We mould and assemble toys for a retail chain's own label, and the chain reopens our price every year.
For next season it wants a robotic bulldog toy for children from six, sold in the middle of its range.

1. Volume is 100,000 a year. Cost matters a great deal: a child must be able to see, hear or feel whatever we pay for.
2. Standing, it fits within 220 mm long, 140 mm wide and 200 mm high. It weighs at most 500 g.
3. It crosses hard indoor floors at 0.12 m/s or more and turns on the spot.
4. It stands, sits, lies flat and bows with its chest down. It gets from lying to standing within 2 s and holds any pose without motor current.
5. It obeys our existing 2.4 GHz remote, answers to a hand on its head or back and to a voice, and plays back recorded words. Its eyes light up.
6. It plays for 15 minutes on a charge. The supply is 3.7 V nominal, which our battery approvals cover. It charges from a USB-C lead within 3 hours.
7. It must pass EN 71-1 and EN 62115. The battery is reached only with a tool, and the cover keeps its screw. No gap where a moving part enters a shell admits a 5 mm rod. A leg that traps a finger presses with at most 15 N at the paw.
8. Children will force the legs and push the toy along by hand; neither may break it. Anything they can grip stands a 30 N tug.
9. The body is light grey with metallic blue trim, and the colours meet in clean lines.
10. We are injection moulders with hand assembly benches. Our presses mould one colour at a time, and we have no plastic welding.

---

**What the poses and the child ask for**

In all four poses the left and right legs of a pair stand alike. The dog therefore needs two leg motions, not four, plus a way to travel and turn.

I design for 450 g, or 4.4 N. The hardest lift is getting up from the belly. The shoulder axis is then 43 mm above the floor and the front axle, 62 mm from it, is at 11 mm, so the lever is at most √(62² − 32²) = 53 mm. Half the weight needs 0.12 N m; the whole weight on one pair needs 0.24 N m.

The child is harsher than gravity. A 30 N push at a front wheel puts 30 × 0.062 = 1.9 N m on the shoulder.

**Choices that set the layout**

| Question | Taken | Alternative | Why it loses |
|---|---|---|---|
| Travel | Wheels in the paws | Walking | With the pairs stepping in turn, 30 mm steps at 0.12 m/s take 28° in 0.25 s, or 112°/s. The leg drive gives 104°/s at its rated torque, and legs that move in pairs can't turn the dog on the spot |
| Leg drives | One cross shaft per pair | One drive per leg | Two more gearboxes add about 115 g, giving 565 g, and no pose uses them |
| Reduction | Worm and three spur stages | Spur gears only | 455:1 takes six stages of 2.8, and only friction in the motor would hold the pose |
| Forced leg | Slipping clutch | Fixed gears | 1.9 N m puts about 170 N on the last teeth, roughly 100 MPa in nylon |

**Legs that lift, hold and give way**

Both gearboxes use the same pieces. A 130-size motor turns a single-start worm on a 26-tooth wheel; stages of 36/12, 30/12 and 28/12 follow. The worm's lead angle is 5.7°, so by itself it holds the pose only where friction exceeds tan 5.7° × cos 20° = 0.09. Greased plastic lies near that, and the motor's own friction has to help. The worm's wheel has straight teeth, which leave a plain mould but touch the worm at a point.

The last gear slides on a 6 mm hexagon shaft. A spring presses it against six ridges of a dog fixed to that shaft. At full lift, 58 N × 7.3 mm × tan(35° + 8.5°) = 0.40 N m; other friction brings slip to an estimated 0.40 to 0.49 N m greased, and 0.60 dry. At 0.49 N m the last teeth carry 44 N over 6.8 mm of width, about 27 MPa in module 0.8. The middle stage bears more: 23 N over 3.6 mm in module 0.6, about 36 MPa in acetal, or 44 MPa with a dry clutch. Repeated slipping must be tested on it. Two clips on the shaft hold the spring's thrust, so the case doesn't feel it.

| Axis | Needs | Motor gives | Limit |
|---|---|---|---|
| Shoulders, hips | 0.12 N m, 0.24 at worst | 0.19 rated at 104°/s, 0.35 peak | Clutch, from 0.40 N m |
| Each rear wheel | 3.7 mN m in a turn | 15 mN m rated at 137 rpm | Wheel clutch, 40 mN m |

A potentiometer on the leg's side of the clutch reads the angle, so slipping loses nothing. Moulded lugs stop a forced leg 5° past its range, which keeps the hind legs from winding up their leads.

With the hips 90° back, the hind toes still reach about 42 mm below the hip axis, and the belly 38 mm. At 100° the toes are at about 34 mm, so the dog lies flat. Forward swing of the hips ends at 32°, because at 34° the hind paws meet the raised front legs.

**Turning on four small wheels**

Each hind leg has its own small motor, geared 50:1. At 137 rpm a 22 mm wheel runs at 0.16 m/s. Driving the two wheels opposite ways turns the dog, and the front wheels must then skid sideways.

Hard front wheels with friction of about 0.2 need 0.2 × 2.2 N × 74/98 = 0.33 N at each rear wheel. Soft front tyres at 0.6 would need 1.0 N, but a rear tyre grips with only about 0.66 N. So the tyres go on the rear wheels only.

Two leaves in each rear wheel click over an octagon on its gear at 0.04 N m, or 3.6 N at the tread. A light push skids the tyre; a child who also presses down makes the leaves click, and the teeth see no more than 7 N.

**A skin that parts where the colour changes**

With one-colour presses, every metallic blue area is its own painted piece: belly, back, collar, hatch, ear discs and paws. Colour lines are seams.

| Pieces | Material | Process and what it asks |
|---|---|---|
| Head, torso, legs, paws, gear cases | ABS | Injection moulded, mostly 1.4 to 1.8 mm walls, draft, 3° on edges where mould halves shut; blue pieces are then painted |
| Visor, eye lenses, chest insert | PC | Injection moulded, gates on hidden edges or cut flush |
| Worms, some gears, hubs, keepers, wheels | Acetal | Injection moulded |
| Mating gears, clutch dog | PA6 | Injection moulded; acetal runs on nylon |
| Tail, tyres, microphone boot | TPE | Injection moulded; the tyres are stripped off their core |
| Cross shafts | 11SMnPb30 | Sawn hexagon bar, turned grooves, milled key flats |
| Clutch springs | Spring steel | Coiled |
| Touch foils | Copper | Blanked |
| Two boards | FR4 | Etched and reflowed |

Motors, potentiometers, cell, speaker, microphone, switch, USB-C socket, pins, clips and screws are bought. One 2.2 × 6.5 mm tapping screw serves 59 places, so most stations need one driver bit.

**Senses, power and leads**

Copper foils lie flat under the crown and the back, behind up to 2.8 mm of ABS with no air between. The speaker sits behind the left ear grille and the microphone behind the right.

A 0.5 Ah cell feeds about 1.4 A with everything running: 0.5/1.4 = 0.36 h. Charging at 0.25 A takes 2 h plus the taper.

Eight wires go through the hollow collar to the head, with a fold of slack. Two wires run through a hole in each hind hub, laid in through a slit from the side, with slack for the whole swing.

**Building and opening it**

1. Switch and sockets go into the belly, then the two gearboxes, which are built aside.
2. At each corner the bearing ring is screwed on. The leg, built on its hub, is then pressed onto the keyed shaft and secured by a snap-in keeper.
3. The main board goes in and the leads from below are plugged.
4. The back goes on. Head and chest hang 60 mm above their seat while they are plugged in, then drop and are screwed from below.
5. The cell goes in last. Its hatch hooks in at the rear and closes with one captive screw.

**Check against the brief**

| Need | Verdict |
|---|---|
| Size, mass | Size met: 193 × 126 × 175 mm. Mass to be tested: 450 g is an estimate |
| 0.12 m/s, turn on the spot | Met by calculation: 0.16 m/s; grip to be tested |
| Poses, 2 s, hold | 2 s met by calculation: 100° at 104°/s takes 1.0 s with both pairs moving together. Balance and holding without current to be tested in each pose; if a leg creeps, the worm needs a smaller lead angle |
| Remote, touch, voice, playback, eyes | Provided; range and sensitivity to be tested |
| 15 minutes, 3.7 V | Met by calculation: 21 minutes |
| Charge in 3 h | To be tested |
| Battery access | Met: tool needed, screw captive |
| 5 mm rod | Met: under 3 mm round each leg's boss, up to about 3.7 mm at the wheels. The open wedge between leg and flank is wider, and there the clutch has to protect a finger |
| 15 N at the paw | To be tested: 0.60/0.045 = 13 N at the hind heel with a dry clutch, a thin margin on an estimated slip torque; above 15 × 0.045 = 0.67 N m the clutch needs a softer spring |
| Forcing, pushing, 30 N tug | To be tested; twisting one front paw against the other loads the hub flanks to an estimated 43 MPa |
| EN 71-1, EN 62115 | To be tested |
| Colours, our presses | Moulding met: one colour to a piece, seams at the colour lines, no welding. Painting open: 14 blue pieces per dog need a paint shop, and the moulder must say whether he has one |
| Price | Open, not costed: tools, parts, paint and assembly time at 100,000 a year must be worked out before release, against a target price still to be asked of the buyer |

Trade-offs I accept, and one hazard that a test must still clear:

- The hind paws clear the floor by only 2.5 mm, so carpet and door strips will stop the dog.
- Only the controller keeps the leg pairs apart. If they meet, or close on a finger, the clutch is the protection. For the finger this stays open until the slip torque is measured.
- The motor's current limit gives up to 0.47 N m, inside the clutch's slip range, so a jam may stall the motor first. If the firmware only switched it off, the worm would keep a trapped finger clamped. So when a driven leg's sensor stands still for 0.2 s, the firmware must run the leg 20° back the way it came, or to the end of its range, and only then switch off. This isn't in the model yet: there the controller just stops the motor. Backing off would open 45 × 0.35 = 16 mm at the hind heel in 0.2 s, and a worm loosens with less torque than it tightens. If the switch or an empty cell cuts the current first, the leg has to be forced back over its clutch. Before release the back-off must be shown to free a test finger at both pairs of legs.
- There are 56 moulded shapes and many screws. That is where tooling and labour money goes, and where later savings must come from.

design.py (build123d, millimetres) builds the pieces and their assembly, and ends with product, the parts list, where each made piece names the folder of its shop programs. Its other words: bodies: what moves as one, the first standing still; joins: how the copies of a body hold; joints: a tree, each at 0 in the pose drawn; stops: copies that meet at the end of a range; couples: gears, screws, belts and cables; rolls: how it runs on the floor; cables: drawn only; order: each copy with the way it comes from, and how far; show: about six seconds of the product at work; along: threaded on before the wire is fixed; yearly: how many are made in a year; spec: the ratings, loads, sizes and flows of such a product; drives: what moves each axis. Part 1 of 3:

FILE: design.py
"""Robot bulldog toy: two leg pairs on worm gearboxes, two driven rear wheels, lit eyes, sound and touch."""

import math
from bisect import bisect
from functools import cache
from itertools import accumulate

from build123d import *


X, Y, Z = Vector(1, 0, 0), Vector(0, 1, 0), Vector(0, 0, 1)
SIDES = (-1, 1)  # left, right
WALL = 1.8  # head and torso
LEG_WALL = 1.6  # legs and paws
RIB = 1.2
DRAFT, RIB_DRAFT = 1, 0.7
SHUT_DRAFT = 3  # edges of windows and notches, where the halves of a mould shut on each other
COVE, SEAT_COVE = 0.8, 0.5  # inside corners between walls, and at the seats of hub and speaker
FAR = 150  # reach of a cut that goes through everything

# Axes, as (x, z)
SHOULDER = (2, 65)
HIP = (71, 60)
SWING = {"front": (-60, 90), "rear": (-128, 32)}
WHEEL_D, WHEEL_SLOT = 22, 20.6

# Torso: guide rows of (x, half width, bottom, top, fullness above, fullness below)
WAIST = 61  # its widest line
TORSO = [(-43.5, 2, 59, 63, 2.3, 2.2), (-43, 17, 51, 77, 2.2, 2.2), (-34, 32, 31, 104, 2.5, 2), (-12, 34, 22, 109, 2.8, 2.1),
         (18, 36, 22, 108, 2.9, 2.6), (45, 34, 22, 99, 2.7, 3), (70, 32, 22, 97, 2.8, 2.9), (93, 27, 26, 92, 2.5, 2.6),
         (103, 13, 46, 74, 2.3, 2.2), (103.5, 2, 59, 63, 2.3, 2.2)]
SPLIT = WAIST - 0.5  # belly to back
CHEST_SPLIT = 59  # chest cover to the flanks of the shoulder rings, which would lock it in its mould
COVER_SIDE = [(-60, 74), (-37, 49, 25), (-24, 41, 30), (-10, 37), (28, 42), (41.5, 60, 40), (52.5, 87, 20), (55, 120), (-60, 120)]  # (x, z, radius)
BACK_TONGUE = [(62, 37), (44, 19, 20), (33, 10, 8)]  # (x, y, radius): the back reaches forward into the cover
BELLY_TONGUE = [(19, 47), (7.5, 64.5, 1.5)]  # (y, z, radius): the belly reaches up into the chest
NECK_SEAM = [(-50, 72), (-41.5, 79), (-25, 92), (-2, 102), (18, 106), (32, 109)]  # (x, z)
COLLAR_TOP = ((-40.5, 101), (5, 119), 18)  # front and rear (x, z) and half width, inside the head
SLOTS = [(-5, 68.5, 76), (0, 67, 77.5), (5, 68.5, 76)]  # (y, bottom, top) in the chest
SLOT_W = 1.6
WINDOW = (18.5, 64, 11, 7, 1.8)  # chest windows: y, z, width, height, corner
INSERT = [(4, 56, 1), (6, 64.5)]  # (y, z, radius) of the chest insert's face
RING_LINE = [(-28.5, 61), (-19.5, 84), (2, 93.5), (24, 86), (36.5, 63), (29, 45), (5, 36), (-17, 41)]  # (x, z) round the shoulder
GATE_FLAT = 36.6  # z of a flat at the ring's foot, behind the leg: room for its gate's vestige
HIP_RING_R = 24
SHOULDER_RECESS_R, HIP_RECESS_R = 24.7, 22.2
RECESS_Y = 24.5  # floor of the recesses
SEAM = 0.2  # gap round rings and hatch
TAIL = [(81.5, 0, 90.2, 1.2), (83.5, 0, 90.3, 3), (87, 0, 90.5, 3.8), (92, -1, 91.8, 3.8), (97, -2, 92, 3.8), (103, -1.5, 90, 3.8), (109, -0.5, 88, 3.7), (115, 0, 88.3, 3.5),
        (119.5, 0, 89.6, 3.4), (122, 0, 90, 2.5), (123.2, 0, 90.1, 0.8)]  # (x, y, z, radius)
TAIL_SEAT = (86.5, 88.6, 5)  # x and z of its foot, side of its square peg
TAIL_PIN_Z, SHORT_PIN = 85.95, 12  # the cross pin under the rump
BACK_PAD = [(42, 11, 3), (76, 8, 3)]  # (x, y, radius) of the raised touch pad
BACK_FACET = [(52, -27.3, 88), (76, -21, 89.6), (50, -15, 98)]  # three points of the flat beside it
FACET_WALL = 1.4  # under that flat; the main board's plugs stand close below
HATCH = (-21, 43, 40, 5)  # front, rear, width, corner
HATCH_SWING = 0.4  # more gap at its front, so that it can swing out

# Head: guide rows of (x, half width, bottom, top, fullness above, fullness below, widest line)
HEAD = [(-68.5, 2, 121, 125, 2.2, 2.2, 123), (-68, 17, 114, 137, 2.4, 2.1, 124), (-58, 27, 98, 158, 2.6, 2, 131), (-39, 43, 94, 172, 2.9, 2.1, 136),
        (-22.5, 50, 94, 176.4, 3.1, 2.1, 137), (-6, 43, 97, 172, 3.1, 2.2, 137), (12, 32, 114, 163, 2.6, 2.3, 138),
        (18, 12, 129, 150, 2.3, 2.2, 139), (18.5, 2, 137, 141, 2.2, 2.2, 139)]
EAR = (-22.5, 128.3)  # (x, z) of the ear discs; the head parts at this x
CHEEK_Y, CHEEK_DRAFT, CHEEK_BLEND = 32.3, 1.5, 3  # the flat sides
FACE_X, FACE_R = -62.5, 48  # the upright band that carries the visor
SMILE_Z, SMILE_R = 117.5, 75  # the ledge of the jaw
VISOR = [(14.5, 133, 3), (20.5, 125, 1.5), (30.5, 125, 1.5), (30.5, 141.5, 2), (22, 143.2, 30)]  # (y, z, radius), one half
VISOR_T = 1.3
EYE = (21.5, 134.3, 8.6, 11.6)  # y, z, width, height
MUZZLE_ROOT = (-55, [(26, 114), (14.5, 132.6, 3)])  # x, then (y, z, radius)
MUZZLE_TIP = (-65.5, [(17, 114), (11.5, 131.6, 3)])
MUZZLE_BLEND = 1.8
NOSE = (-69.5, -62.8, 19, 124.8, 132.6)  # front, back, width, bottom, top
NOSE_LIP = 1.3
NOSE_JOINT = (-62.5, 0, 127.5)
CHIN = [(12, 100, 2), (8, 111.5, 2)]  # (y, z, radius) of the recess
CHIN_DEEP = 0.8
DISC_R, DISC_CREST_R, GRILLE_R = 23, 15.3, 11
DISC_HIGH, GRILLE_HIGH = 7.5, 6
HOLE_PITCH, HOLE_INNER, HOLE_OUTER = 3.7, 2.1, 1.5  # hexagons, across flats
FLAP_ROOT = (8.5, 162.6, 166.2)  # length, bottom, top
FLAP_TOP = (-27, 166)  # (x, z) of its front corner
FLAP_TILT = 10
FLAP_SIDE = [(0, 1), (17, 1), (17, -3.5, 8), (14.2, -15.3, 1.5), (2.8, -14.7, 1.5), (0, -5, 8)]  # from that corner, before the tilt
FLAP_OUT, FLAP_T, FLAP_BLEND = 8, 3.2, 1

# Legs: guide rows of (way down the leg, back, front, inner and outer thickness from the parting)
FRONT = dict(
    axis=SHOULDER, lean=15, parting=(43.5, 0.08), dome=(23.3, 41), fullness=2.6,
    rows=[(-22.5, -1, 3, 1, 1), (-22, -8, 9, 7, 6), (-14, -16, 22, 8, 16), (2, -22, 23.5, 7, 20), (20, -18, 24.5, 7, 18), (33, -15, 20.5, 8, 15),
          (37, -12, 18, 8, 11), (38.5, -12.5, 23, 9, 15), (46, -11, 28, 10, 14.5), (55, -4, 31.5, 10, 13), (62, -2, 36, 10.5, 12), (68, 10, 34, 8.5, 9), (68.5, 20, 24, 1, 1)],
    facet=((-14, 57), (10, 61.3), (35, 60.5)),  # (way down the leg, y) of the flat on its outside
    dimple=(-26, -44),  # from here on, (x, z) from the axis
    paw=[(-62, -36), (-41, -40, 5), (-31, -54, 8), (-20, -54.5, 12), (-8.5, -50.8, 1), (0, -58), (0, -80), (-62, -80)],
    axle=(-31, -54), wheel_y=48.3, wheel_w=7, forks=(44.2, 52.4), anchor=(-23, -46), peg=(-38.5, -51),  # forks, anchor and peg
    paw_screw=(-46.1, -54), screws=[(0, 15), (-14, -8), (-8, -33)])  # those in the leg
REAR = dict(
    axis=HIP, lean=0, parting=(42, 0.08), dome=(21.2, 39), fullness=2.7,
    rows=[(-20.9, 1, 5, 1, 1), (-20.4, -1, 14, 6, 5), (-13, -10, 23, 6.5, 12), (2, -16, 28, 6, 15), (16, -11, 25.5, 7, 13.5), (26, -6.5, 22, 8, 12),
          (29, -4, 22, 8, 9.5), (30.5, -7, 27, 8.5, 12.5), (37, -3.5, 38, 9, 13), (46, 4.5, 42.5, 9.5, 12), (51, 7, 42, 10, 12), (56.8, 5, 42, 10, 10), (57.2, 13, 34, 6, 6), (57.5, 21, 25, 1, 1)],
    facet=((-16, 51.5), (4, 55.4), (28, 55.4)),
    dimple=(-18.5, -41),
    paw=[(-52, -31), (-33, -33.5, 5), (-27.5, -48, 10), (-21, -51.5, 5), (-7, -44.6, 1), (3, -52), (3, -75), (-52, -75)],
    axle=(-26, -49), wheel_y=49, wheel_w=6, forks=(41.3, 52.4), anchor=(-19, -41), peg=(-34, -48),  # forks, anchor and peg
    paw_screw=(-11.6, -52), screws=[(0, 14), (-15.3, -4), (-3.3, -38)])
LEGS = {"front": FRONT, "rear": REAR}
DIMPLE_R, DIMPLE_DEEP = 25, 0.9
PAW_BOSS = [(7.8, 60), (5.7, 61.6), (2.6, 63)]  # (radius, y) of the steps on a front paw; the first is a half round

# Tapping screws and their bosses
SCREW = (2.2, 6.5, 4.2, 1.8)  # thread, length, head, head's height
HUB_SCREW = (2.6, 8, 4.9, 2.1)
PILOT, CLEAR, BOSS_D, WELL_D, TOWER_D, SEAT = 1.7, 2.4, 4.8, 4.8, 7.4, 1.4
TORSO_SCREWS = {"collar": (-27, 19, 80), "cover": (40.5, 27.5, 72), "back": (93, 10, 72)}  # joints; the screws come from below
HEAD_SCREWS = [(-40, 18, 157), (-45, 17, 119)]
HATCH_JOINT = (-13, 0, 27.4)  # one captive screw at the front, and a tongue at the rear
HATCH_SCREW = (2, 6, 4, 1.6)
HATCH_CLIP = (1.5, 4, 0.4, 1.3)  # DIN 6799 on the screw's waist: groove, outside, thickness, mouth
NUT_D, NUT_L, NUT_SUNK = 3, 4, 0.8  # its M2 heat-set insert lies behind the clip
TONGUE = (8.8, 2.3, 24.2, 1.4)  # width, reach, underside, thickness
VISOR_SCREW = (9, 138)  # (y, z)

# Inside the head
EYE_BOARD = (-49, 54, 16, 1)  # x, width, height, thickness
EYE_LEADS, FOIL_HOLE = -4.5, (14.2, 4)  # its wire holes, from the middle
NECK = (17, 10.2, 13, 99.8)  # length, half width, half width and z of its flange
NECK_SCREW = (7.6, 94.9)  # (y, z)
SPEAKER_D, SPEAKER_H, SPEAKER_Z = 28, 5, 3.5
CLAMP_SPAN, CLAMP_Z, CLAMP_T = 35.2, -2.4, 1.5
MIC_D, MIC_H = 6, 2.7
FOIL, FOIL_LEAD = (18, 14, 0.2), 6
HEAD_FOIL, BACK_FOIL = (-33, 170.35, 19.5), (60, 95.55, -7.7)  # x, z and slope of the flat lands that they stick on: 2.8 of ABS and no air, so a fingertip adds 0.9 pF
TUCK = (28, 42, 5, 97)  # two ribs of the back that reach under the chest cover: from x, to x, y, underside
FOAM, FOAM_GAP = 1, 0.7  # pads behind speaker, microphone and cell: free and fitted

# Inside the torso
BAY_Z, BAY_WALL = 34, 1.5
BAY = (-18, 32)  # front and width; the hatch lies on a ledge round it
BAY_STEP = (35, 32.5)  # from this x on, the roof is lower, under the hip gearbox
CELL = (37, 25, 6)
CELL_AT = (11.5, 0, BAY_Z - FOAM_GAP - CELL[2])
CELL_PAD, BED_PAD, BED_Z = (20, 15), 4, 24.6  # the cell lies between two pads: 0.9 of oversize and swelling squeezes them from 32 to 50%
PLUG_AT, PLUG = (HATCH[1], 0, 30), (9.5, 3.8, 5.5, 4)  # the cell's plug, in the bay's rear wall: width, thickness, grip, depth in the socket
SOCKET, SOCKET_FLANGE = (10.7, 5, 6.5), (13.6, 1.5, 1.2)  # width, height, length; width, place, thickness
POCKET = (25, 8, 2)  # in the belly, for the switch and for the charging socket
SWITCH_AT, CHARGE_AT = [(61, s * 17.5, 30.5) for s in (1, -1)]
SWITCH_EARS, SWITCH_TRAVEL = 16, 3
CHARGE_EARS, USB_C = 18, (8.9, 3.2)  # the shell of a USB Type-C receptacle; a plug's grip, 12.35 x 6.5, fits between the screws
BOARD = (56, 44, 1.2)
BOARD_X = 48
BOARD_SCREW = (24, 14)
SOCKETS = {"cell": (-15.3, 18.3), "switch": (-5.3, 18), "front motor": (2.8, 18.3), "rear motor": (11, 18.3), "left wheel": (18.6, 18), "right wheel": (24.3, 18),  # on the board
           "front sensor": (-4.3, -18.8), "charging": (3.7, -18.6), "rear sensor": (12.4, -18.8),
           "head": (-24.5, 0), "chest lamps": (-17.4, -18.8), "back foil": (-11.1, -18.4)}  # these three stay in the open when the back is on
LEAD_BEND, LOW_SOCKET, HIGH_SOCKETS = 3.6, 4.5, {"cell": 6, "switch": 7, "front motor": 6, "rear motor": 6, "charging": 6}
INSERT_X = -36.6  # face of the plate behind the chest windows
LAMPS_Y = (17, 21.2)

# Leg drive: worm 26 x 36/12 x 30/12 x 28/12 = 455 to 1. Stages are (module, pinion, wheel); places are (x, z) from the output axis.
FINE, MEDIUM, COARSE = 0.5, 0.6, 0.8
WORM_D, WORM_L, WORM_GAP = 5, 10, 2  # pitch diameter, length, gap to the motor's face
WORM_TEETH = 26
STAGES = [(FINE, 12, 36), (MEDIUM, 12, 30), (COARSE, 12, 28)]  # the last one is coarse: it bears the torque at which the clutch slips
SHIFT, BACKLASH = 0.3, 0.1  # profile shift of the pinions (the wheels have its opposite), play in mm
GEAR_Y = [(1.5, -1.5, -6), (-5.7, -2.4, 2.4), (-2.1, 1.5, 9.4)]  # y of each cluster: wheel's face, step, pinion's face
OUTPUT_Y = (-1, 2.6, 5.6, 9.4)  # spring's pilot, back, ratchet, rim
MOTOR = (20.1, 15.1, 25, 2, 9)  # 130 motor: can, flats, length, shaft, shaft's length
MOTOR_AT = (-14, -19.8)
WORM_MESH = 7.2  # from the motor's face
SECOND_ANGLE = 100
CASE = [(15.5, -27.5, 1), (15.5, 12, 4), (8, 19, 4), (-24, 19, 4), (-33, 10, 4), (-33, -21, 3), (-29, -24, 2), (-14.1, -24), (-14.1, -27.5, 0.9)]  # inside
CASE_Y, CASE_WALL = 10.2, 1.5
CASE_SCREWS = [(12.6, 10.5), (-25.9, 13.8), (-30.4, -18.8), (13.2, -8.8)]
FOOT = (12, 14.8, -21, 2)  # x, y, z, thickness
PIN_D, PIN_GRIP = 2, 0.03
PIN_L, PIN_Y = 20, (-9.5, -9.5, -7)  # the gears' pins, and their left ends
HEX, SHAFT_L = 6, 56  # 30 N on one paw against the other press the hub's flanks with 43 MPa
HEX_GRIP, HEX_PLAY = 0.05, 0.08  # dog, hubs and sensor are pressed on; only the spring's seat slides
KEY_FLAT = 2.7  # on both ends one corner is milled down to this, so that hubs and sensor go on one way only
CLIP_Y, CLIP = 12, (4, 9, 0.7, 3.35)  # DIN 6799: groove, outside, thickness, mouth
JOURNAL_D, SHAFT_END = 10, 5.4
DOG_D, DOG_T, DOG_FLAT = 15, 3, 0.4  # the flat on its rim keeps the gate's vestige off the output gear
RATCHET = (6, 0.8, 0.8, 35, 4.4)  # ridges, height, tip, slope of the flanks, inner radius
# The spring gives 58 N at full lift. The ridges bear at their outer ends, and the clutch slips at 0.4 to 0.5 N m greased and at 0.6 dry.
SPRING = (12, 1.3, 4, 20)  # outside, wire, coils, free length
SPRING_Y = -8.4
SENSOR_Y, SENSOR_W, SENSOR_T, SENSOR_EAR, ROTOR_D = -12.9, 16, 2.6, 12.5, 9.6
HUB_D, HUB_Y, HUB_HOLES = 16, (18.5, 35), (5.3, 2.7, 2.2)  # holes: pitch radius, outer and inner end
HUB_PEGS, HUB_CORES = (90, 150, 210, 270), (45, 315)  # angles of the holes from the top one, which carries the leads
PEG_PLAY = 0.2  # the leg's socket centres the hub, so its pegs leave room for the scatter of two mouldings
LEAD_SLIT, PLUG_WINDOW = 1.1, (5, 3.8, 0.6)  # the leads are laid into the hub from the side; their JST ZH plug, 4.5 x 3.4, passes a window in the leg
KEEPER = (23, 14.6, 13.2, 1.2)  # outside, groove, mouth, thickness
KEEPER_Y, BEARING_Y = 20.6, 22  # inner faces of the keeper and of the ring's bearing
STOP_ARC, STOP_HIGH, STOP_DEEP, OVERRUN = 140, 3.5, 3.9, 5  # the arc in a ring's recess; a leg's lug meets it 5 degrees past the range
RING_SCREW_R, RING_JOINT_Y = 16, 20.9

# Wheel drive: worm 25 x 24 / 12 = 50 to 1
WHEEL_WORM_TEETH, WHEEL_PINION, IDLER_TEETH, WHEEL_TEETH = 25, 12, 32, 24
IDLER_ANGLE, CLUSTER_ANGLE = 45, 75
WHEEL_GEAR_Y = (41.5, 45.3, 48.3)  # pinion's face, step, worm wheel's face
WHEEL_MOTOR = (12, 10, 20, 1, 8)
WHEEL_WORM_MESH = 7.3
RIM_D, RIM_WALL = 18, 1.4
# Two leaves in the wheel bear on an octagon of its gear, and click over it at 0.04 N m when a child pushes the dog along: 7 N on the teeth
OCTAGON, LEAF_T, LEAF_GRIP, SLEEVE_D = 7, 1, 0.04, 4


def toward(point, distance, angle):
    return point[0] + distance * math.cos(math.radians(angle)), point[1] + distance * math.sin(math.radians(angle))


def bearing(a, b):
    return math.degrees(math.atan2(b[1] - a[1], b[0] - a[0]))


APART = [m * (pinion + wheel) / 2 for m, pinion, wheel in STAGES]
FIRST = (MOTOR_AT[0] - WORM_MESH, MOTOR_AT[1] + (WORM_D + FINE * WORM_TEETH) / 2)
SECOND = toward(FIRST, APART[0], SECOND_ANGLE)
SPAN = math.hypot(*SECOND)
THIRD = toward((0, 0), APART[2], bearing((0, 0), SECOND) - math.degrees(math.acos((SPAN ** 2 + APART[2] ** 2 - APART[1] ** 2) / (2 * SPAN * APART[2]))))
GEAR_AT = [FIRST, SECOND, THIRD]
HATCH_WAIST = SEAT + NUT_SUNK  # leaves the screw room to tilt as it draws the hatch shut
IDLER = toward(REAR["axle"], FINE * (WHEEL_TEETH + IDLER_TEETH) / 2, IDLER_ANGLE)
CLUSTER = toward(IDLER, FINE * (IDLER_TEETH + WHEEL_PINION) / 2, CLUSTER_ANGLE)
WHEEL_MOTOR_AT = (CLUSTER[0] + (WORM_D + FINE * WHEEL_WORM_TEETH) / 2, CLUSTER[1] + WHEEL_WORM_MESH)
WHEEL_MOTOR_Y = sum(WHEEL_GEAR_Y[1:]) / 2
BOARD_Z = HIP[1] + max(c[1] for c in CASE) + CASE_WALL  # its rear end lies on the hip gearbox


# ---------------------------------------------------------------- sculpted bodies

def blend(rows, times):
    """Smooth rows that follow the guide rows: a cubic B-spline, by subdivision."""
    for _ in range(times):
        halves = [[(u + v) / 2 for u, v in zip(a, b)] for a, b in zip(rows, rows[1:])]
        knots = [[(u + 6 * v + w) / 8 for u, v, w in zip(a, b, c)] for a, b, c in zip(rows, rows[1:], rows[2:])] + [list(rows[-1])]
        rows = [list(rows[0])] + [row for pair in zip(halves, knots) for row in pair]
    return rows


def station(x, y0, y1, z0, z1, above, below, mid, draft):
    """The outline across X at x; fullness 2 is an ellipse. Both halves lean in from mid by the draft."""
    y, half, edges = (y0 + y1) / 2, (y1 - y0) / 2, []
    for high, power in ((z1 - mid, above), (z0 - mid, below)):
        lean = min(math.tan(math.radians(draft)) * abs(high), half / 2)
        fine = []
        for k in range(201):
            c, s = math.cos(k * math.pi / 200), math.sin(k * math.pi / 200) * (k < 200)
            r = (abs(c) ** power + s ** power) ** (-1 / power)
            fine.append(Vector(x, y + (half - lean * s * r) * c * r, mid + high * s * r))
        run = [0, *accumulate((b - a).length for a, b in zip(fine, fine[1:]))]
        spots = [(bisect(run, s := run[-1] * k / 12) - 1, s) for k in range(1, 12)]
        points = [fine[0], *(fine[i] + (fine[i + 1] - fine[i]) * ((s - run[i]) / (run[i + 1] - run[i])) for i, s in spots), fine[-1]]
        ways = [Vector(0, -lean, way * high).normalized() * (run[-1] / 12) for way in (1, -1)]
        edges.append(Edge.make_spline(points, ways, parameters=list(range(13)), scale=False))
    return Wire(edges)


def hull(guides, wall=0, draft=DRAFT, at=Plane.XY):
    """A closed body along X from guide rows (x, y0, y1, z0, z1, above, below, mid), or the room inside its wall."""
    fine = blend(guides, 5)
    rows, start, end = [list(row) for row in fine[::8]], fine[0][0], fine[-1][0]
    for row in rows if wall else []:
        x = row[0] = start + wall + (row[0] - start) * (1 - 2 * wall / (end - start))
        near = [(r, math.sqrt(max(wall ** 2 - (r[0] - x) ** 2, 0))) for r in fine if abs(r[0] - x) <= wall + 1e-6]
        row[1:5] = [max(r[k] + gap for r, gap in near) if k % 2 else min(r[k] - gap for r, gap in near) for k in range(1, 5)]
    return Solid.make_loft([at * station(*row, draft) for row in rows])


# ---------------------------------------------------------------- plain features

def side_view(y=0):
    """Sketch plane with coordinates (x, z), facing left."""
    return Plane((0, y, 0), X, -Y)


def front_view(x=0):
    """Sketch plane with coordinates (y, z), facing the tail."""
    return Plane((x, 0, 0), Y, X)


def figure(corners):
    """A face through corners (u, v) or (u, v, radius)."""
    with BuildSketch() as sketch:
        with BuildLine():
            Polyline(*[c[:2] for c in corners], close=True)
        make_face()
        for u, v, radius in (c for c in corners if len(c) == 3):
            fillet(sketch.vertices().sort_by_distance((u, v, 0))[0], radius)
    face = sketch.face()
    return face if face.normal_at().Z > 0 else -face


def both(half):
    """Corners of one half, with their mirror image in u."""
    return [*half, *[(-u, *rest) for u, *rest in half[::-1]]]


def twin(half):
    """Corners of one half, with their mirror image in v."""
    return [*half, *[(u, -v, *rest) for u, v, *rest in half[::-1]]]


def prism(plane, shape, length, draft=0):
    """Corners or a face, drawn out from the plane; with draft it narrows on the way."""
    face = plane * (shape if isinstance(shape, Face) else figure(shape))
    way = plane.z_dir * length
    return Solid.extrude_taper(face if length > 0 else -face, way, draft) if draft else Solid.extrude(face, way)


def rounded(width, height, radius, u=0, v=0):
    return [(u + a * width / 2, v + b * height / 2, radius)[:3 if radius else 2] for a, b in ((-1, -1), (1, -1), (1, 1), (-1, 1))]


def post(at, way, d, length, draft=0):
    """A round post of diameter d at its start; with draft it grows on the way, with negative draft it narrows."""
    plane, grow = Plane(Vector(at), z_dir=way), length * math.tan(math.radians(draft))
    return Solid.make_cone(d / 2, d / 2 + grow, length, plane) if draft else Solid.make_cylinder(d / 2, length, plane)


def turned(at, way, profile):
    """A body of revolution about way, from corners (radius, distance along)."""
    plane = Plane(Vector(at), z_dir=way)
    return Solid.revolve(Face(Wire.make_polygon([plane.from_local_coords((r, 0, h)) for r, h in profile])), 360, Axis(plane.origin, way))


def bore(at, way, d, depth, lead=0.3):
    """A hole with a lead-in chamfer."""
    return turned(at, way, [(0, 0), (d / 2 + lead, 0), (d / 2, lead), (d / 2, depth), (0, depth)])


def pilot(at, way, depth, d=PILOT):
    """A cored hole for a tapping screw."""
    r = d / 2 + 0.05
    return turned(at, way, [(0, 0), (r + 0.3, 0), (r, 0.3), (r - 0.01 * depth, depth), (0, depth)])


def coved(solid, way, radius):
    """The solid with the edges of its end along way rounded."""
    return solid.fillet(radius, solid.faces().sort_by(Axis((0, 0, 0), way))[-1].edges())


def block(x0, x1, y0, y1, z0, z1):
    return Solid.make_box(abs(x1 - x0), abs(y1 - y0), abs(z1 - z0), Plane((min(x0, x1), min(y0, y1), min(z0, z1))))


def rib(way, *limits, draft=RIB_DRAFT):
    """A block that has its size at its free end, and grows by its draft along way."""
    box = block(*limits)
    end = box.faces().sort_by(Axis((0, 0, 0), way))[0]
    return Solid.extrude_taper(-end, way * abs(box.bounding_box().size.dot(way)), -draft)


def reach(body, start, way):
    """How far a line from start runs until it meets the body's surface."""
    start = Vector(start)
    return min(d for p, _ in body.find_intersection_points(Axis(start, way)) if (d := (p - start).dot(way)) > 0)


def tower(joint, way, length=70, rim=1):
    """A screw's sunken seat, and what is cut from it; the screw goes along way through joint, and a rim centres the boss."""
    joint = Vector(joint)
    holes = [post(joint - way * SEAT, -way, WELL_D, length + 5, RIB_DRAFT), post(joint - way * SEAT, way, CLEAR, SEAT)]
    return post(joint + way * rim, -way, TOWER_D, length, RIB_DRAFT), holes + ([post(joint, way, BOSS_D + 0.2, rim, 8)] if rim else [])


def boss(joint, way, room, d=BOSS_D):
    """A boss from joint to the wall of the room, and its pilot hole."""
    depth = reach(room, joint, way)
    return post(joint, way, d, depth + 12, RIB_DRAFT), [pilot(joint, way, round(min(depth - 0.3, 15), 1))]


def within(body, solids):
    """What lies of the solids inside the body."""
    return [part for solid in solids for part in (solid & body).solids()]


def flipped(shape):
    """The right-hand piece to a left-hand one."""
    with BuildPart() as other:
        add(shape)
        mirror(about=Plane.XZ, mode=Mode.REPLACE)
    return other.part


# ---------------------------------------------------------------- the skin

@cache
def torso(wall=0):
    return hull([(x, -half, half, *rest, WAIST) for x, half, *rest in TORSO], wall)


@cache
def skull(wall=0):
    return hull([(x, -half, half, *rest) for x, half, *rest in HEAD], wall, draft=0)


def face_band(depth=0):
    """The upright cylinder that the visor follows."""
    return Solid.make_cylinder(FACE_R - depth, FAR, Plane((FACE_X + FACE_R, 0, 60), X, Z))


def between_cheeks(wall, *steps):
    """The room between the flat sides, from step to step along X; it is widest at the ears."""
    return prism(Plane.XY.offset(80), twin([(EAR[0] + dx, CHEEK_Y - wall - abs(dx) * math.tan(math.radians(CHEEK_DRAFT))) for dx in steps]), FAR)


@cache
def scoop(wall=0):
    """What is taken off the skull for the face band over the jaw's ledge; the muzzle stays."""
    with BuildPart() as muzzle:
        loft([front_view(x + wall) * figure(both([(y - 1.2 * wall, z - wall, *[max(r - wall, 0.8) for r in rest]) for y, z, *rest in half])) for x, half in (MUZZLE_ROOT, MUZZLE_TIP)])
        if not wall:
            fillet(muzzle.faces().sort_by(Axis.X)[0].edges().sort_by(Axis.Z)[1:], MUZZLE_BLEND)
    with BuildPart() as room:
        add(post((FACE_X - 10, 0, SMILE_Z + SMILE_R - 0.6), X, 2 * (SMILE_R + wall), 34, -4))
        add(face_band(wall + (VISOR_T - 0.3) * bool(wall)), mode=Mode.SUBTRACT)
        add(muzzle.part, mode=Mode.SUBTRACT)
    return room.part


@cache
def head(wall):
    """The room inside the head's wall."""
    with BuildPart() as body:
        add(skull(wall))
        add(between_cheeks(wall, -60, 0, 60), mode=Mode.INTERSECT)
        add(scoop(wall), mode=Mode.SUBTRACT)
    return body.solid()


def over_neck():
    """All that lies above the seam between chest cover and collar."""
    with BuildSketch() as region:
        with BuildLine():
            Spline(*NECK_SEAM)
            Polyline(NECK_SEAM[-1], (NECK_SEAM[-1][0], FAR), (-60, FAR), (-60, NECK_SEAM[0][1]), NECK_SEAM[0])
        make_face()
    return prism(side_view(60), region.face(), 120)


@cache
def neck(wall=0):
    """The collar's cone: it passes through the seam on the chest and up into the head."""
    (x0, z0), (x1, z1), half = COLLAR_TOP
    middle, along = Vector((x0 + x1) / 2, 0, (z0 + z1) / 2), Vector(x1 - x0, 0, z1 - z0) / 2
    up = along.cross(Y).normalized()
    cut = torso() & Face.extrude(Edge.make_spline([Vector(x, -60, z) for x, z in NECK_SEAM]), Y * 120)
    seam = [edge @ (k / 300) for edge in cut.edges() for k in range(301)]
    foot, top = [], []
    for k in range(24):
        c, s = math.cos(k * math.pi / 12), math.sin(k * math.pi / 12)
        low = max(seam, key=lambda p: Vector(p.X - middle.X, 1.2 * abs(p.Y)).normalized().dot(Vector(c, abs(s))))
        low, high = Vector(low.X, math.copysign(low.Y, s) * (k % 12 > 0), low.Z), middle + along * c + Y * half * s
        down = (low - high) / (high - low).dot(up)
        inward = (along.normalized() * c + Y * s) * -wall * down.length
        foot.append(high + inward + down * (26 + wall))
        top.append(high + inward - down * wall)
    return Solid.make_loft([Wire([Edge.make_spline(ring, periodic=True, parameters=list(range(25)))]) for ring in (foot, top)], ruled=True)


def leg_frame(name):
    """X down the leg, Y backward, Z outward, for the left leg about its axis."""
    lean = math.radians(LEGS[name]["lean"])
    return Plane((0, 0, 0), (-math.sin(lean), 0, -math.cos(lean)), -Y)


def parting(name):
    """The plane between inner and outer shell, facing outward."""
    y, slope = LEGS[name]["parting"]
    frame = leg_frame(name)
    return Plane(frame.z_dir * (y + 0.3), frame.x_dir + frame.z_dir * slope, frame.z_dir - frame.x_dir * slope)


@cache
def leg_hull(name, wall=0):
    leg = LEGS[name]
    y, slope = leg["parting"]
    rows = [(s, -front, -back, y + slope * s - inner, y + slope * s + outer, leg["fullness"], leg["fullness"], y + slope * s) for s, back, front, inner, outer in leg["rows"]]
    return hull(rows, wall, 1.5, leg_frame(name))


@cache
def limb(name, wall=0):
    """The leg with the flat on its outside and the dimple at its ankle."""
    leg, frame = LEGS[name], leg_frame(name)
    arc = [(s, y - wall) for s, y in leg["facet"]]
    with BuildSketch() as facet:
        with BuildLine():
            ThreePointArc(*arc)
            Polyline(arc[2], (arc[2][0] + 3, arc[2][1] + 3), (arc[2][0] + 3, 80), (arc[0][0] - 8, 80), (arc[0][0] - 8, arc[0][1]), arc[0])
        make_face()
    x, z = leg["dimple"]
    skin, normal = min(leg_hull(name).find_intersection_points(Axis((x, 0, z), -Y)), key=lambda hit: hit[0].Y)
    with BuildPart() as body:
        add(leg_hull(name, wall))
        add(prism(Plane(frame.y_dir * 50, frame.x_dir, -frame.y_dir), facet.face(), 100), mode=Mode.SUBTRACT)
        with Locations(skin + normal * (DIMPLE_R - DIMPLE_DEEP)):
            Sphere(DIMPLE_R + wall, mode=Mode.SUBTRACT)
    return body.solid()


@cache
def dome(name, wall=0):
    """The round boss at the top of a leg, which turns in the torso's recess."""
    radius, top = LEGS[name]["dome"]
    foot = RECESS_Y + 0.7 - bool(wall)
    with BuildPart() as body:
        with BuildSketch():
            with BuildLine():
                Polyline((radius - wall - 0.2, -31), (radius - wall, -foot), (0, -foot), (0, wall - top - 0.4), (radius - wall - 4.5, wall - top))
                TangentArc((radius - wall - 0.2, -31), (radius - wall - 4.5, wall - top), tangent=(-0.2, foot - 31))
            make_face()
        revolve(axis=Axis.Y)
    return body.solid()


def belly_tongue():
    return prism(front_view(-65), both(BELLY_TONGUE), 40)


@cache
def cover_zone():
    """Where the torso's skin belongs to the chest cover and the flanks under it."""
    with BuildPart() as zone:
        add(prism(side_view(60), COVER_SIDE, 120))
        add(prism(Plane.XY.offset(78), twin(BACK_TONGUE), 35, RIB_DRAFT), mode=Mode.SUBTRACT)
        add(belly_tongue(), mode=Mode.SUBTRACT)
    return zone.solid()


def ring_face(gap=0):
    """Outline of a shoulder ring, seen from the side."""
    middle = Vector(*SHOULDER)
    return Face(Wire([Edge.make_spline([Vector(p) - (Vector(p) - middle).normalized() * gap for p in RING_LINE], periodic=True)]))


def ring_zone():
    return prism(side_view(60), ring_face(), 120)


@cache
def flank_zone():
    """The room of the left shoulder ring with its flank."""
    with BuildPart() as zone:
        add(prism(side_view(-36), COVER_SIDE, -36, RIB_DRAFT))
        add([rib(Y, -FAR, FAR, -37, 0, CHEST_SPLIT, FAR), belly_tongue()], mode=Mode.SUBTRACT)
        loft([side_view(-y) * ring_face(SEAM + (36 - y) / 90) for y in (0, 36)], ruled=True)
        add(rib(Y, -FAR, FAR, -37, 0, 0, GATE_FLAT), mode=Mode.SUBTRACT)
    return zone.solid()


def hip_zone():
    return post((HIP[0], -60, HIP[1]), Y, 2 * HIP_RING_R, 120)


@cache
def torso_shell():
    return torso() - torso(WALL)


def half_head(way, wall=0):
    """The front (-1) or the rear (1) half of the head, or the room inside its wall."""
    with BuildPart() as half:
        add(skull(wall))
        add(between_cheeks(wall, 0, 60 * way), mode=Mode.INTERSECT)
        cheeks = half.faces().filter_by(GeomType.PLANE).filter_by(lambda face: abs(face.normal_at().Y) > 0.9)
        fillet(cheeks.edges().filter_by(GeomType.LINE, reverse=True), CHEEK_BLEND - wall)
        add(scoop(wall), mode=Mode.SUBTRACT)
    return half.part


def head_shell(way):
    return half_head(way) - half_head(way, WALL)


def paw_zone(name, outer):
    """Where a leg's skin belongs to the paw; a front paw's boss reaches into the ankle."""
    zone = prism(side_view(-72 if outer else -22), LEGS[name]["paw"], -50 if outer else 50, RIB_DRAFT)
    x, z = LEGS[name]["axle"]
    return zone + post((x, -55, z), -Y, 2 * PAW_BOSS[1][0], 17, RIB_DRAFT) if outer and name == "front" else zone


def parting_y(name, point):
    """How far out the parting lies at (x, z)."""
    return reach(parting(name) * figure(rounded(2 * FAR, 2 * FAR, 0)), (point[0], 0, point[1]), -Y)


def leg_side(name, outer):
    """All that lies on one side of the leg's parting."""
    return prism(parting(name), rounded(2 * FAR, 2 * FAR, 0), 60 if outer else -60)


@cache
def limb_shell(name, outer):
    return (limb(name) - limb(name, LEG_WALL)) & leg_side(name, outer)


# ---------------------------------------------------------------- torso

def torso_joints(*names):
    return [(x, s * y, z) for x, y, z in map(TORSO_SCREWS.get, names) for s in SIDES]


def under_belly(front, width, top, grow):
    """Reaches up into the belly, and back to the hatch's rear edge."""
    _, rear, _, corner = HATCH
    return prism(Plane.XY.offset(18), rounded(rear - front + 2 * grow, width + 2 * grow, corner + grow, (front + rear) / 2), top + grow - 18, DRAFT)


def hatch_zone(grow=0):
    return under_belly(HATCH[0], HATCH[2], BAY_Z + 6, grow)


def over_hatch(gap):
    """The room above the belly's inner face, raised by a gap."""
    return Pos(0, 0, gap) * torso(WALL)


def bay(grow=0):
    """The battery bay, open downward; its rear wall, which has the socket's window, leans more."""
    x, z = BAY_STEP
    foot = (HATCH[1] + grow + 0.2, 18)
    behind = prism(side_view(60), [foot, (FAR, foot[1]), toward(foot, 25, 90 + SHUT_DRAFT)], 120)
    return coved(under_belly(*BAY, BAY_Z, grow), Z, BAY_WALL / 2) - block(x + grow, FAR, -60, 60, z + grow, FAR) - behind


def pockets(grow=0):
    """Switch and charging socket lie sunk in the belly."""
    length, width, corner = POCKET
    return [prism(Plane.XY.offset(z - BAY_WALL - 10), rounded(length + 2 * grow, width + 2 * grow, corner + grow, x, y), 10 + grow, DRAFT) for x, y, z in (SWITCH_AT, CHARGE_AT)]


def socket_seat():
    """Open from above: a window for the hatch's tongue, over it one for the battery socket, and a slot for its flange, which takes push and pull."""
    (x, _, z), (width, height, _), (flange, place, thick) = PLUG_AT, SOCKET, SOCKET_FLANGE
    cuts = [(x - 1, x + 5, TONGUE[0] / 2 + 0.2, TONGUE[2] - 0.1), (x - 1, x + 5, width / 2 + 0.05, z - height / 2), (x + place - 0.05, x + place + thick + 0.05, flange / 2 + 0.1, z - height / 2)]
    return [rib(Z, x0, x1, -half, half, floor, BAY_Z + 3) for x0, x1, half, floor in cuts]


def post_cores(grow=0):
    """The hollows in the board's two posts."""
    return [post((BOARD_SCREW[0], s * BOARD_SCREW[1], BOARD_Z - 8 + grow), -Z, 2.8 + 2 * grow, BOARD_Z - BAY_Z - 7, 0.5) for s in SIDES]


def insert_notch():
    return prism(front_view(-50), both([*INSERT, (INSERT[1][0], INSERT[1][1] + 2)]), 12)


def make_belly():
    towers = [tower(joint, Z) for joint in torso_joints(*TORSO_SCREWS)]
    feet = [(x + FOOT[0], s * FOOT[1], z + FOOT[2]) for x, z in (SHOULDER, HIP) for s in SIDES]
    posts = [(BOARD_SCREW[0], s * BOARD_SCREW[1], BOARD_Z) for s in SIDES]
    x, y, z = TORSO_SCREWS["cover"]
    cheek = SOCKET_FLANGE[0] / 2 + BAY_WALL
    with BuildPart() as belly:
        add(torso_shell())
        add([cover_zone(), block(30, FAR, -60, 60, SPLIT, FAR), ring_zone(), hip_zone(), insert_notch()], mode=Mode.SUBTRACT)
        add(within(torso(WALL / 2), [hatch_zone(BAY_WALL) - over_hatch(1.7)]))  # the hatch's ledge
        fillet(belly.edges(Select.NEW), COVE)
        webs = [rib(-Z, x - RIB / 2, x + RIB / 2, s * y, s * 40, 20, 50) for s in SIDES]  # tie the middle towers to the wall
        cheeks = rib(-Z, PLUG_AT[0], PLUG_AT[0] + 4, -cheek, cheek, 20, BAY_STEP[1])
        add(within(torso(WALL / 2), [*(solid for solid, _ in towers), *webs, bay(BAY_WALL), cheeks, *pockets(BAY_WALL), *(post(p, -Z, BOSS_D, 16, RIB_DRAFT) for p in feet)]))
        add([post(p, -Z, 5.2, BOARD_Z - BAY_Z - 0.5, RIB_DRAFT) for p in posts])
        add([hatch_zone() - over_hatch(0.1), bay(), *pockets(), *socket_seat(), *post_cores()], mode=Mode.SUBTRACT)
        add(post(HATCH_JOINT, Z, TOWER_D, BAY_Z + 0.5 - HATCH_JOINT[2], RIB_DRAFT))
        for way in (-1, 1):  # ribs at the cell's ends and sides; they stop short of the hatch
            end = CELL_AT[0] + way * (CELL[0] / 2 + 0.5)
            add(block(end, end + way * RIB, -11, -4.5, BAY_Z - 3, BAY_Z + 0.5))
            add([rib(Z, (u := CELL_AT[0] + way * 9) - RIB / 2, u + RIB / 2, s * (CELL[1] / 2 + 0.5), s * (BAY[1] / 2 + 0.3), BAY_Z - 4.5, BAY_Z + 0.5) for s in SIDES])
        add([hole for _, holes in towers for hole in holes], mode=Mode.SUBTRACT)
        add([*(pilot(p, -Z, 5.4) for p in feet), *(pilot(p, -Z, 6.5) for p in posts)], mode=Mode.SUBTRACT)
        add([post(HATCH_JOINT, Z, HATCH_CLIP[1] + 0.8, NUT_SUNK), post(HATCH_JOINT, Z, NUT_D, NUT_SUNK + NUT_L + 1)], mode=Mode.SUBTRACT)
        for at, opening, ears in ((SWITCH_AT, (4 + SWITCH_TRAVEL, 4, 0), SWITCH_EARS), (CHARGE_AT, (USB_C[0] + 0.4, USB_C[1] + 0.4, 1.5), CHARGE_EARS)):
            add(prism(Plane(at, X, Z), rounded(*opening), -3), mode=Mode.SUBTRACT)
            add([post(Vector(at) + X * s * ears / 2, -Z, 2.3, 3) for s in SIDES], mode=Mode.SUBTRACT)
    return belly.part


def make_battery_hatch():
    """Hooks under the belly's skin at the rear and swings shut; it has no rib that could catch the cell or its leads."""
    seat, holes = tower(HATCH_JOINT, Z, 10, rim=0)
    width, past, z, thick = TONGUE
    rear = HATCH[1] - SEAM
    with BuildPart() as hatch:
        add(torso_shell())
        add(hatch_zone(-SEAM) & (Pos(HATCH_SWING, 0, 0) * hatch_zone(-SEAM)), mode=Mode.INTERSECT)
        bed = prism(Plane.XY.offset(BED_Z), rounded(CELL_PAD[0] + 1, CELL_PAD[1] + 1, 1, CELL_AT[0]), -3)
        add(within(torso(WALL / 2), [seat, bed]))
        tongue = [(rear - 3.5, z - 1), (rear - 0.1, z - 1), (rear - 0.1, z), (rear + past - 0.4, z), (rear + past, z + 0.4), (rear + past, z + thick), (rear - 2, z + thick)]
        add(prism(side_view(width / 2), tongue, width))
        add(holes, mode=Mode.SUBTRACT)
    return hatch.part


def foil_plane(foil, across=False):
    """The land of a touch foil, facing down into the shell."""
    x, z, slope = foil
    return Plane((x, 0, z), -Y if across else -X.rotate(Axis.Y, -slope), -Z.rotate(Axis.Y, -slope))


def tail_seat(grow=0):
    x, z, _ = TAIL_SEAT
    return prism(Plane.XY.offset(z - grow), rounded(22 + 2 * grow, 8 + 2 * grow, 3 + grow, x + 6), 10, -DRAFT)


def make_back():
    bosses = [boss(joint, Z, torso(WALL)) for joint in torso_joints("back")]
    x, z, peg = TAIL_SEAT
    facets = [Plane(a, b - a, (b - a).cross(c - a) * -s) for s in SIDES for a, b, c in [[Vector(x, -s * y, z) for x, y, z in BACK_FACET]]]
    flat = rounded(70, 40, 0, 15)
    with BuildPart() as back:
        add(torso_shell())
        add((Pos(0, 0, 0.6) * torso() & prism(Plane.XY.offset(80), twin(BACK_PAD), 25, DRAFT)) - torso(WALL / 2))
        add(within(torso(WALL / 2), [prism(plane, flat, -FACET_WALL) for plane in facets]))
        add([prism(plane, flat, 5) for plane in facets], mode=Mode.SUBTRACT)
        add(block(25, FAR, -60, 60, SPLIT, FAR), mode=Mode.INTERSECT)
        add([cover_zone(), hip_zone()], mode=Mode.SUBTRACT)
        land = prism(foil_plane(BACK_FOIL), rounded(FOIL[0] + 2, FOIL[1] + 2, 2), -3)
        add(within(torso(WALL / 2), [solid for solid, _ in bosses] + [tail_seat(1.6), land]))
        start, end, y, bottom = TUCK
        for web in within(torso(WALL / 2), [rib(Z, start, end, s * y - 0.5, s * y + 0.5, bottom, bottom + 10) for s in SIDES]):
            add(web - (cover_zone() - torso(WALL + 0.1)))
        add([tail_seat(), *(hole for _, holes in bosses for hole in holes)], mode=Mode.SUBTRACT)
        with Locations((x, 0, z)):
            Box(peg, peg, 6, mode=Mode.SUBTRACT)
    return back.part


def windows(grow=0, start=0, length=-14, draft=-RIB_DRAFT):
    """The two chest windows, which widen toward the front."""
    y, z, width, height, corner = WINDOW
    return [prism(front_view(INSERT_X + start), rounded(width + 2 * grow, height + 2 * grow, corner + grow, s * y, z), length, draft) for s in SIDES]


def under_rings():
    """Keeps the rings' openings from narrowing: from where their edges lean least, they run on straight."""
    lean, outline = math.tan(math.radians(SHUT_DRAFT)), [ring_face().edge() @ (k / 200) for k in range(200)]
    ends = [max(outline, key=lambda p: s * p.X + lean * p.Y) + X * s * 0.02 for s in SIDES]
    feet = [(p.X + s * lean * (p.Y - 50), 50) for s, p in zip(SIDES, ends)]
    return prism(side_view(60), [*feet, *((p.X, p.Y) for p in ends[::-1])], 120)


def make_chest_cover():
    bosses = [boss(joint, Z, torso(WALL)) for joint in torso_joints("cover")]
    with BuildPart() as cover:
        add(torso_shell())
        add(cover_zone(), mode=Mode.INTERSECT)
        add([over_neck(), neck(WALL + 0.6) & block(-FAR, FAR, -60, 60, 99, FAR), ring_zone(), under_rings(), block(-FAR, FAR, -60, 60, 0, CHEST_SPLIT)], mode=Mode.SUBTRACT)
        add(within(torso(WALL / 2), [solid for solid, _ in bosses] + windows(1.4)))
        add(windows(0, -1.3) + windows(0, -1.3, 1.3, 0) + windows(0.2, 0, 5) + [hole for _, holes in bosses for hole in holes], mode=Mode.SUBTRACT)
        with BuildSketch(front_view(-44)):
            for y, bottom, top in SLOTS:
                with Locations((y, (bottom + top) / 2)):
                    SlotOverall(top - bottom, SLOT_W, rotation=90)
        extrude(amount=6, taper=DRAFT, mode=Mode.SUBTRACT)
    return cover.part


def insert_pad(inset):
    """The raised middle of the chest insert."""
    (y0, z0, radius), (y1, z1) = INSERT
    return prism(front_view(INSERT_X + 1.4), both([(y0 - inset, z0 + inset, radius), (y1 - inset, z1 - inset, 0.5)]), inset - 7, DRAFT)


def make_chest_insert():
    """Fills the notch in the chest, floors both windows and carries their lamps."""
    y, z, width, height, corner = WINDOW
    with BuildPart() as insert:
        with BuildSketch(front_view(INSERT_X)):
            with Locations((0, z)):
                RectangleRounded(2 * y + width, height, corner)
        extrude(amount=1.4)
        with BuildSketch(front_view(INSERT_X)):
            with Locations((-y, z), (y, z)):
                RectangleRounded(width + 0.04, height + 0.04, corner)
        extrude(amount=-1.2)
        add(insert_pad(0.05))
        add(insert_pad(1.35), mode=Mode.SUBTRACT)
        add([rib(-X, INSERT_X + 1, INSERT_X + 3.8, s * 7, s * 11, z + up * 2.2, z + up * 3.4) for s in SIDES for up in (-1, 1)])  # the gearbox backs these against a push
        add([bore((INSERT_X + 1.4, s * lamp, z), -X, 3.1, 3, 0.2) for lamp in LAMPS_Y for s in SIDES], mode=Mode.SUBTRACT)
    return insert.part


def under_head(drop):
    return Pos(0, 0, -drop) * skull()


def neck_joints():
    return [(EAR[0], s * NECK_SCREW[0], NECK_SCREW[1]) for s in SIDES]


def lead_way():
    """The head's leads pass through neck and collar."""
    return prism(Plane.XY.offset(104), rounded(12.4, 8, 2, EAR[0]), -16, -DRAFT)


def make_collar():
    towers = [tower(joint, Z, 2.6, rim=0) for joint in neck_joints()]
    with BuildPart() as collar:
        add(neck() & over_neck())
        add(neck(WALL / 2) & torso(WALL + 0.2) & under_head(2.1))
        add([under_head(0.05), neck(WALL) - under_head(2.1)], mode=Mode.SUBTRACT)
        for joint in torso_joints("collar"):
            add((post(joint, Z, BOSS_D, 25, RIB_DRAFT) & neck(WALL / 2)) - under_head(1))
            add(pilot(joint, Z, 13), mode=Mode.SUBTRACT)
        add([solid for solid, _ in towers])
        add([lead_way(), *(post(joint, Z, BOSS_D + 0.3, 3, DRAFT) for joint in neck_joints()), *(hole for _, holes in towers for hole in holes)], mode=Mode.SUBTRACT)
    return collar.part

def make_neck():
    """The head's shells close round it, and the collar is screwed to it."""
    length, y, lip, z = NECK
    with BuildPart() as plug:
        with BuildSketch(Plane.XY.offset(z)):
            with Locations((EAR[0], 0)):
                RectangleRounded(length + 2, 2 * lip, 2)
        extrude(amount=LEG_WALL, taper=DRAFT)
        with BuildSketch(Plane.XY.offset(z)):
            with Locations((EAR[0], 0)):
                RectangleRounded(length, 2 * y, 1)
        extrude(amount=-2.8, taper=DRAFT)
        add(prism(Plane.XY.offset(z), rounded(length - 2 * RIB, 2 * (y - RIB), 1, EAR[0]), -3, -DRAFT), mode=Mode.SUBTRACT)
        add([post(joint, Z, BOSS_D, z - joint[2], DRAFT) for joint in neck_joints()])
        add([lead_way(), *(pilot(joint, Z, 8) for joint in neck_joints())], mode=Mode.SUBTRACT)
    return plug.part


def ring_joints(axis):
    return [(axis[0], -RING_JOINT_Y, axis[1] + way * RING_SCREW_R) for way in (-1, 1)]


def recess(axis, radius, grow=0, draft=DRAFT):
    return post((axis[0], grow - RECESS_Y, axis[1]), -Y, 2 * (radius + grow), 20, draft)


def shoulder_recess(grow=0):
    return coved(recess(SHOULDER, SHOULDER_RECESS_R, grow), Y, COVE + grow)


def arc_wall(axis, inner, outer, middle, span, y, high):
    """Part of a ring about a leg's axis, drawn outward from y with draft; its sizes hold at y."""
    with BuildSketch() as wall:
        with Locations(axis):
            Circle(outer)
            Circle(inner, mode=Mode.SUBTRACT)
        Polygon(axis, *[toward(axis, 2 * outer, middle + k * span / 2) for k in (-1, 0, 1)], align=None, mode=Mode.INTERSECT)
    return prism(side_view(-y), wall.face(), abs(high), math.copysign(RIB_DRAFT, high))


def stop_arc(name):
    """Stands inside the leg's round boss, on the front side."""
    radius = LEGS[name]["dome"][0]
    return arc_wall(LEGS[name]["axis"], radius - STOP_DEEP, radius - LEG_WALL - 0.4, 180, STOP_ARC, RECESS_Y, STOP_HIGH)


def stop_lug(name):
    """Stops a forced leg, so that the hind ones can't wind up their leads."""
    radius, (back, forward) = LEGS[name]["dome"][0], SWING[name]
    lug = arc_wall((0, 0), radius - STOP_DEEP + 0.3, radius - LEG_WALL / 2, (back + forward) / 2, 360 - STOP_ARC - (forward - back) - 2 * OVERRUN, RECESS_Y + 0.7, -15)
    return (lug & dome(name, LEG_WALL / 4)) - limb(name, LEG_WALL / 2)


def ring_floor(axis):
    """The hub's bearing and two screw seats, and what is cut from them."""
    towers = [tower(joint, Y, RECESS_Y - RING_JOINT_Y + 0.5) for joint in ring_joints(axis)]
    collar = post((axis[0], -BEARING_Y, axis[1]), -Y, HUB_D + 3.2, 2, DRAFT)
    return [collar, *(solid for solid, _ in towers)], [bore((axis[0], -RECESS_Y, axis[1]), Y, HUB_D + 0.2, 6, 0.5), *(hole for _, holes in towers for hole in holes)]


@cache
def make_left_shoulder_ring():
    solids, holes = ring_floor(SHOULDER)
    with BuildPart() as ring:
        add(torso_shell() & flank_zone())
        add(prism(side_view(-10), ring_face(-0.2), 40) - prism(side_view(-10), ring_face(0.5), 40) - torso(0.4), mode=Mode.SUBTRACT)  # the line round the shoulder
        add(within(torso(WALL / 2), [shoulder_recess(LEG_WALL)]))
        fillet(ring.edges(Select.NEW), COVE)
        add(solids)
        add([shoulder_recess(), *holes], mode=Mode.SUBTRACT)
        add(stop_arc("front"))
    return ring.part


def make_right_shoulder_ring():
    return flipped(make_left_shoulder_ring())


@cache
def make_left_hip_ring():
    solids, holes = ring_floor(HIP)
    cup = recess(HIP, HIP_RING_R - LEG_WALL - 0.15, LEG_WALL, -0.6)
    with BuildPart() as ring:
        add(cup & torso())
        add(cup & block(0, FAR, 0, -RECESS_Y - 0.6, 0, FAR))
        add(solids)
        add([recess(HIP, HIP_RECESS_R - 0.1, draft=0.6), *holes], mode=Mode.SUBTRACT)
        add(stop_arc("rear"))
    return ring.part


def make_right_hip_ring():
    return flipped(make_left_hip_ring())


def make_tail():
    x, z, peg = TAIL_SEAT
    with BuildPart() as tail:
        for *centre, radius in TAIL:
            with BuildSketch(Plane(centre, Y, X)):
                Circle(radius)
        loft()
        add([rib(Y * s, 0, x + 10, 0, s * 9, 0, z) for s in SIDES], mode=Mode.SUBTRACT)
        with BuildSketch(side_view()):  # a peg through the rump, pinned inside against a child's pull
            with Locations((x, z)):
                add(figure(both([(peg / 2 - 0.05, 1), (peg / 2 - 0.05, -5.6), (peg / 2 - 0.7, -6.6)])))
        extrude(amount=peg / 2 - 0.05, both=True, taper=DRAFT)
        add(post((x, -peg, TAIL_PIN_Z), Y, PIN_D - 0.1, 2 * peg), mode=Mode.SUBTRACT)
    return tail.part


def make_touch_foil():
    with BuildPart() as foil:
        with BuildSketch():
            RectangleRounded(*FOIL[:2], 2)
            with Locations((FOIL_LEAD, 0)):  # the lead is soldered here
                Circle(0.6, mode=Mode.SUBTRACT)
        extrude(amount=FOIL[2])
    return foil.part


# ---------------------------------------------------------------- head

def head_joints():
    return [(x, s * y, z) for x, y, z in HEAD_SCREWS for s in SIDES]


def head_openings(way):
    """What is cut across the head's parting: for the ear discs, the flaps' roots and the neck."""
    length, y, _, z = NECK
    root, bottom, top = FLAP_ROOT
    end = BOSS_D / 2 + 0.15  # radius round an ear disc's bosses
    with BuildPart() as openings:
        for s in SIDES:
            with BuildSketch(side_view(s * CHEEK_Y)):
                with Locations(EAR):
                    Circle(SPEAKER_D / 2 + 1.6)
                    SlotCenterToCenter(CLAMP_SPAN, 2 * end)
                    Polygon(*twin([(CLAMP_SPAN / 2, end), (0, end + CLAMP_SPAN / 2 * math.tan(math.radians(SHUT_DRAFT))), (-CLAMP_SPAN / 2, end)]))
            extrude(amount=4, both=True)
        add([rib(-way * X, EAR[0], EAR[0] + way * (root / 2 + 0.1), s * (CHEEK_Y - 4), s * (CHEEK_Y + 4), bottom - 0.1, top + 0.1, draft=SHUT_DRAFT) for s in SIDES])
        add(rib(-way * X, EAR[0], EAR[0] + way * (length / 2 + 0.1), -y - 0.1, y + 0.1, 85, z + 1, draft=SHUT_DRAFT))
    return openings.solids()


def neck_rails(way):
    """The neck's flange bears on these."""
    _, y, _, z = NECK
    return [rib(way * X, EAR[0], EAR[0] + way * 35, s * (y + 0.25), s * (y + 1.9), 90, z - 0.08) for s in SIDES]


def visor_zone(gap=0):
    """The visor's seat; with a gap, the visor's own outline."""
    outline = figure(both(VISOR))
    return prism(front_view(FACE_X - 1), Face(outline.outer_wire().offset_2d(-gap)) if gap else outline, 18, RIB_DRAFT) - face_band(VISOR_T)


def eye_prism(side, grow):
    y, z, width, height = EYE
    with BuildSketch() as eye:
        with Locations((side * y, z)):
            SlotOverall(height + 2 * grow + 0.2, width + 2 * grow + 0.2, rotation=90)
    return prism(front_view(EYE_BOARD[0]), eye.face(), -16, RIB_DRAFT)


def chin_recess():
    return prism(front_view(-70), both(CHIN), 25, DRAFT) - skull(CHIN_DEEP)


def make_face_shell():
    bosses = [boss(joint, -X, head(WALL)) for joint in head_joints()]
    socket, holes = tower(NOSE_JOINT, -X, SEAT, rim=0)
    _, back, width, _, top = NOSE
    with BuildPart() as face:
        add(head_shell(-1))
        stand_offs = [rib(-X, -62, EYE_BOARD[0], s * 3, s * (3 + RIB), 135, 141) for s in SIDES]  # carry the eye board
        nose_seat = post(Vector(NOSE_JOINT) + X * SEAT, -X, TOWER_D, 6, 0.5)
        land = rib(-X, -48, EAR[0], -FOIL[0] / 2 - 1, FOIL[0] / 2 + 1, 163, 178) - prism(foil_plane(HEAD_FOIL), rounded(60, 30, 0), 20)
        add(within(head(WALL / 2), [*(solid for solid, _ in bosses), *neck_rails(-1), *stand_offs, nose_seat, land]))
        add([visor_zone(), chin_recess(), *head_openings(-1)], mode=Mode.SUBTRACT)
        add([*(eye_prism(s, 0.7) for s in SIDES), *(post((-64, s * VISOR_SCREW[0], VISOR_SCREW[1]), X, BOSS_D + 0.6, 8, -RIB_DRAFT) for s in SIDES)], mode=Mode.SUBTRACT)
        add([rib(-X, -70, back + 0.1, -width / 2 - 0.1, width / 2 + 0.1, top - NOSE_LIP, top + 0.3), post(NOSE_JOINT, -X, BOSS_D + 0.1, 5, DRAFT)], mode=Mode.SUBTRACT)
        add(holes + [hole for _, pilots in bosses for hole in pilots], mode=Mode.SUBTRACT)
    return face.part


def make_rear_head_shell():
    towers = [tower(joint, -X) for joint in head_joints()]
    with BuildPart() as shell:
        add(head_shell(1))
        add(within(head(WALL / 2), [solid for solid, _ in towers] + neck_rails(1)))
        add(head_openings(1) + [hole for _, holes in towers for hole in holes], mode=Mode.SUBTRACT)
    return shell.part


def make_visor():
    joints = [(EYE_BOARD[0], s * VISOR_SCREW[0], VISOR_SCREW[1]) for s in SIDES]
    with BuildPart() as visor:
        add(visor_zone(0.1) & face_band())
        add(within(face_band(VISOR_T / 2), [post(joint, -X, BOSS_D, 15, RIB_DRAFT) for joint in joints]))
        add([*(eye_prism(s, 0) for s in SIDES), *(pilot(joint, -X, 10.5) for joint in joints)], mode=Mode.SUBTRACT)
    return visor.part


def make_eye_lens():
    """The left one; a cup over its LED, held between visor and eye board."""
    with BuildPart() as lens:
        add(eye_prism(-1, 0.6) & face_band(VISOR_T))
        add(eye_prism(-1, -0.05) & face_band(-0.3))
        add(eye_prism(-1, -1) & face_band(VISOR_T - 0.2), mode=Mode.SUBTRACT)
    return lens.part


def make_nose():
    front, back, width, bottom, top = NOSE
    tip = MUZZLE_TIP[0]
    with BuildPart() as nose:
        with BuildSketch(front_view(back)):
            with Locations((0, (bottom + top) / 2)):
                RectangleRounded(width, top - bottom, 1.8)
        extrude(amount=front - back, taper=2)
        fillet(nose.faces().sort_by(Axis.X)[0].edges(), 1.3)
        add(block(tip, 0, -width, width, 0, top - NOSE_LIP), mode=Mode.SUBTRACT)
        add([prism(front_view(tip), rounded(4.6, 3.8, 0.6, s * 5.6, NOSE_JOINT[2] + 0.7), -2.4, DRAFT) for s in SIDES], mode=Mode.SUBTRACT)  # cored
        add(post(NOSE_JOINT, -X, BOSS_D - 0.2, NOSE_JOINT[0] - tip + 0.5, DRAFT))
        add(pilot(NOSE_JOINT, -X, 5.7), mode=Mode.SUBTRACT)
    return nose.part


def disc_body(wall=0):
    with BuildPart() as body:
        with BuildSketch(Plane.XZ):
            with BuildLine():
                rim, crest = (DISC_R - 1.3 * wall, 0.6 - wall / 2), (DISC_CREST_R - 0.2 * wall, DISC_HIGH - 1.1 * wall)
                Polyline(crest, (GRILLE_R, GRILLE_HIGH - wall), (0, GRILLE_HIGH - wall), (0, -wall), (rim[0], -wall), rim)
                RadiusArc(rim, crest, -24)
            make_face()
        revolve()
    return body.solid()
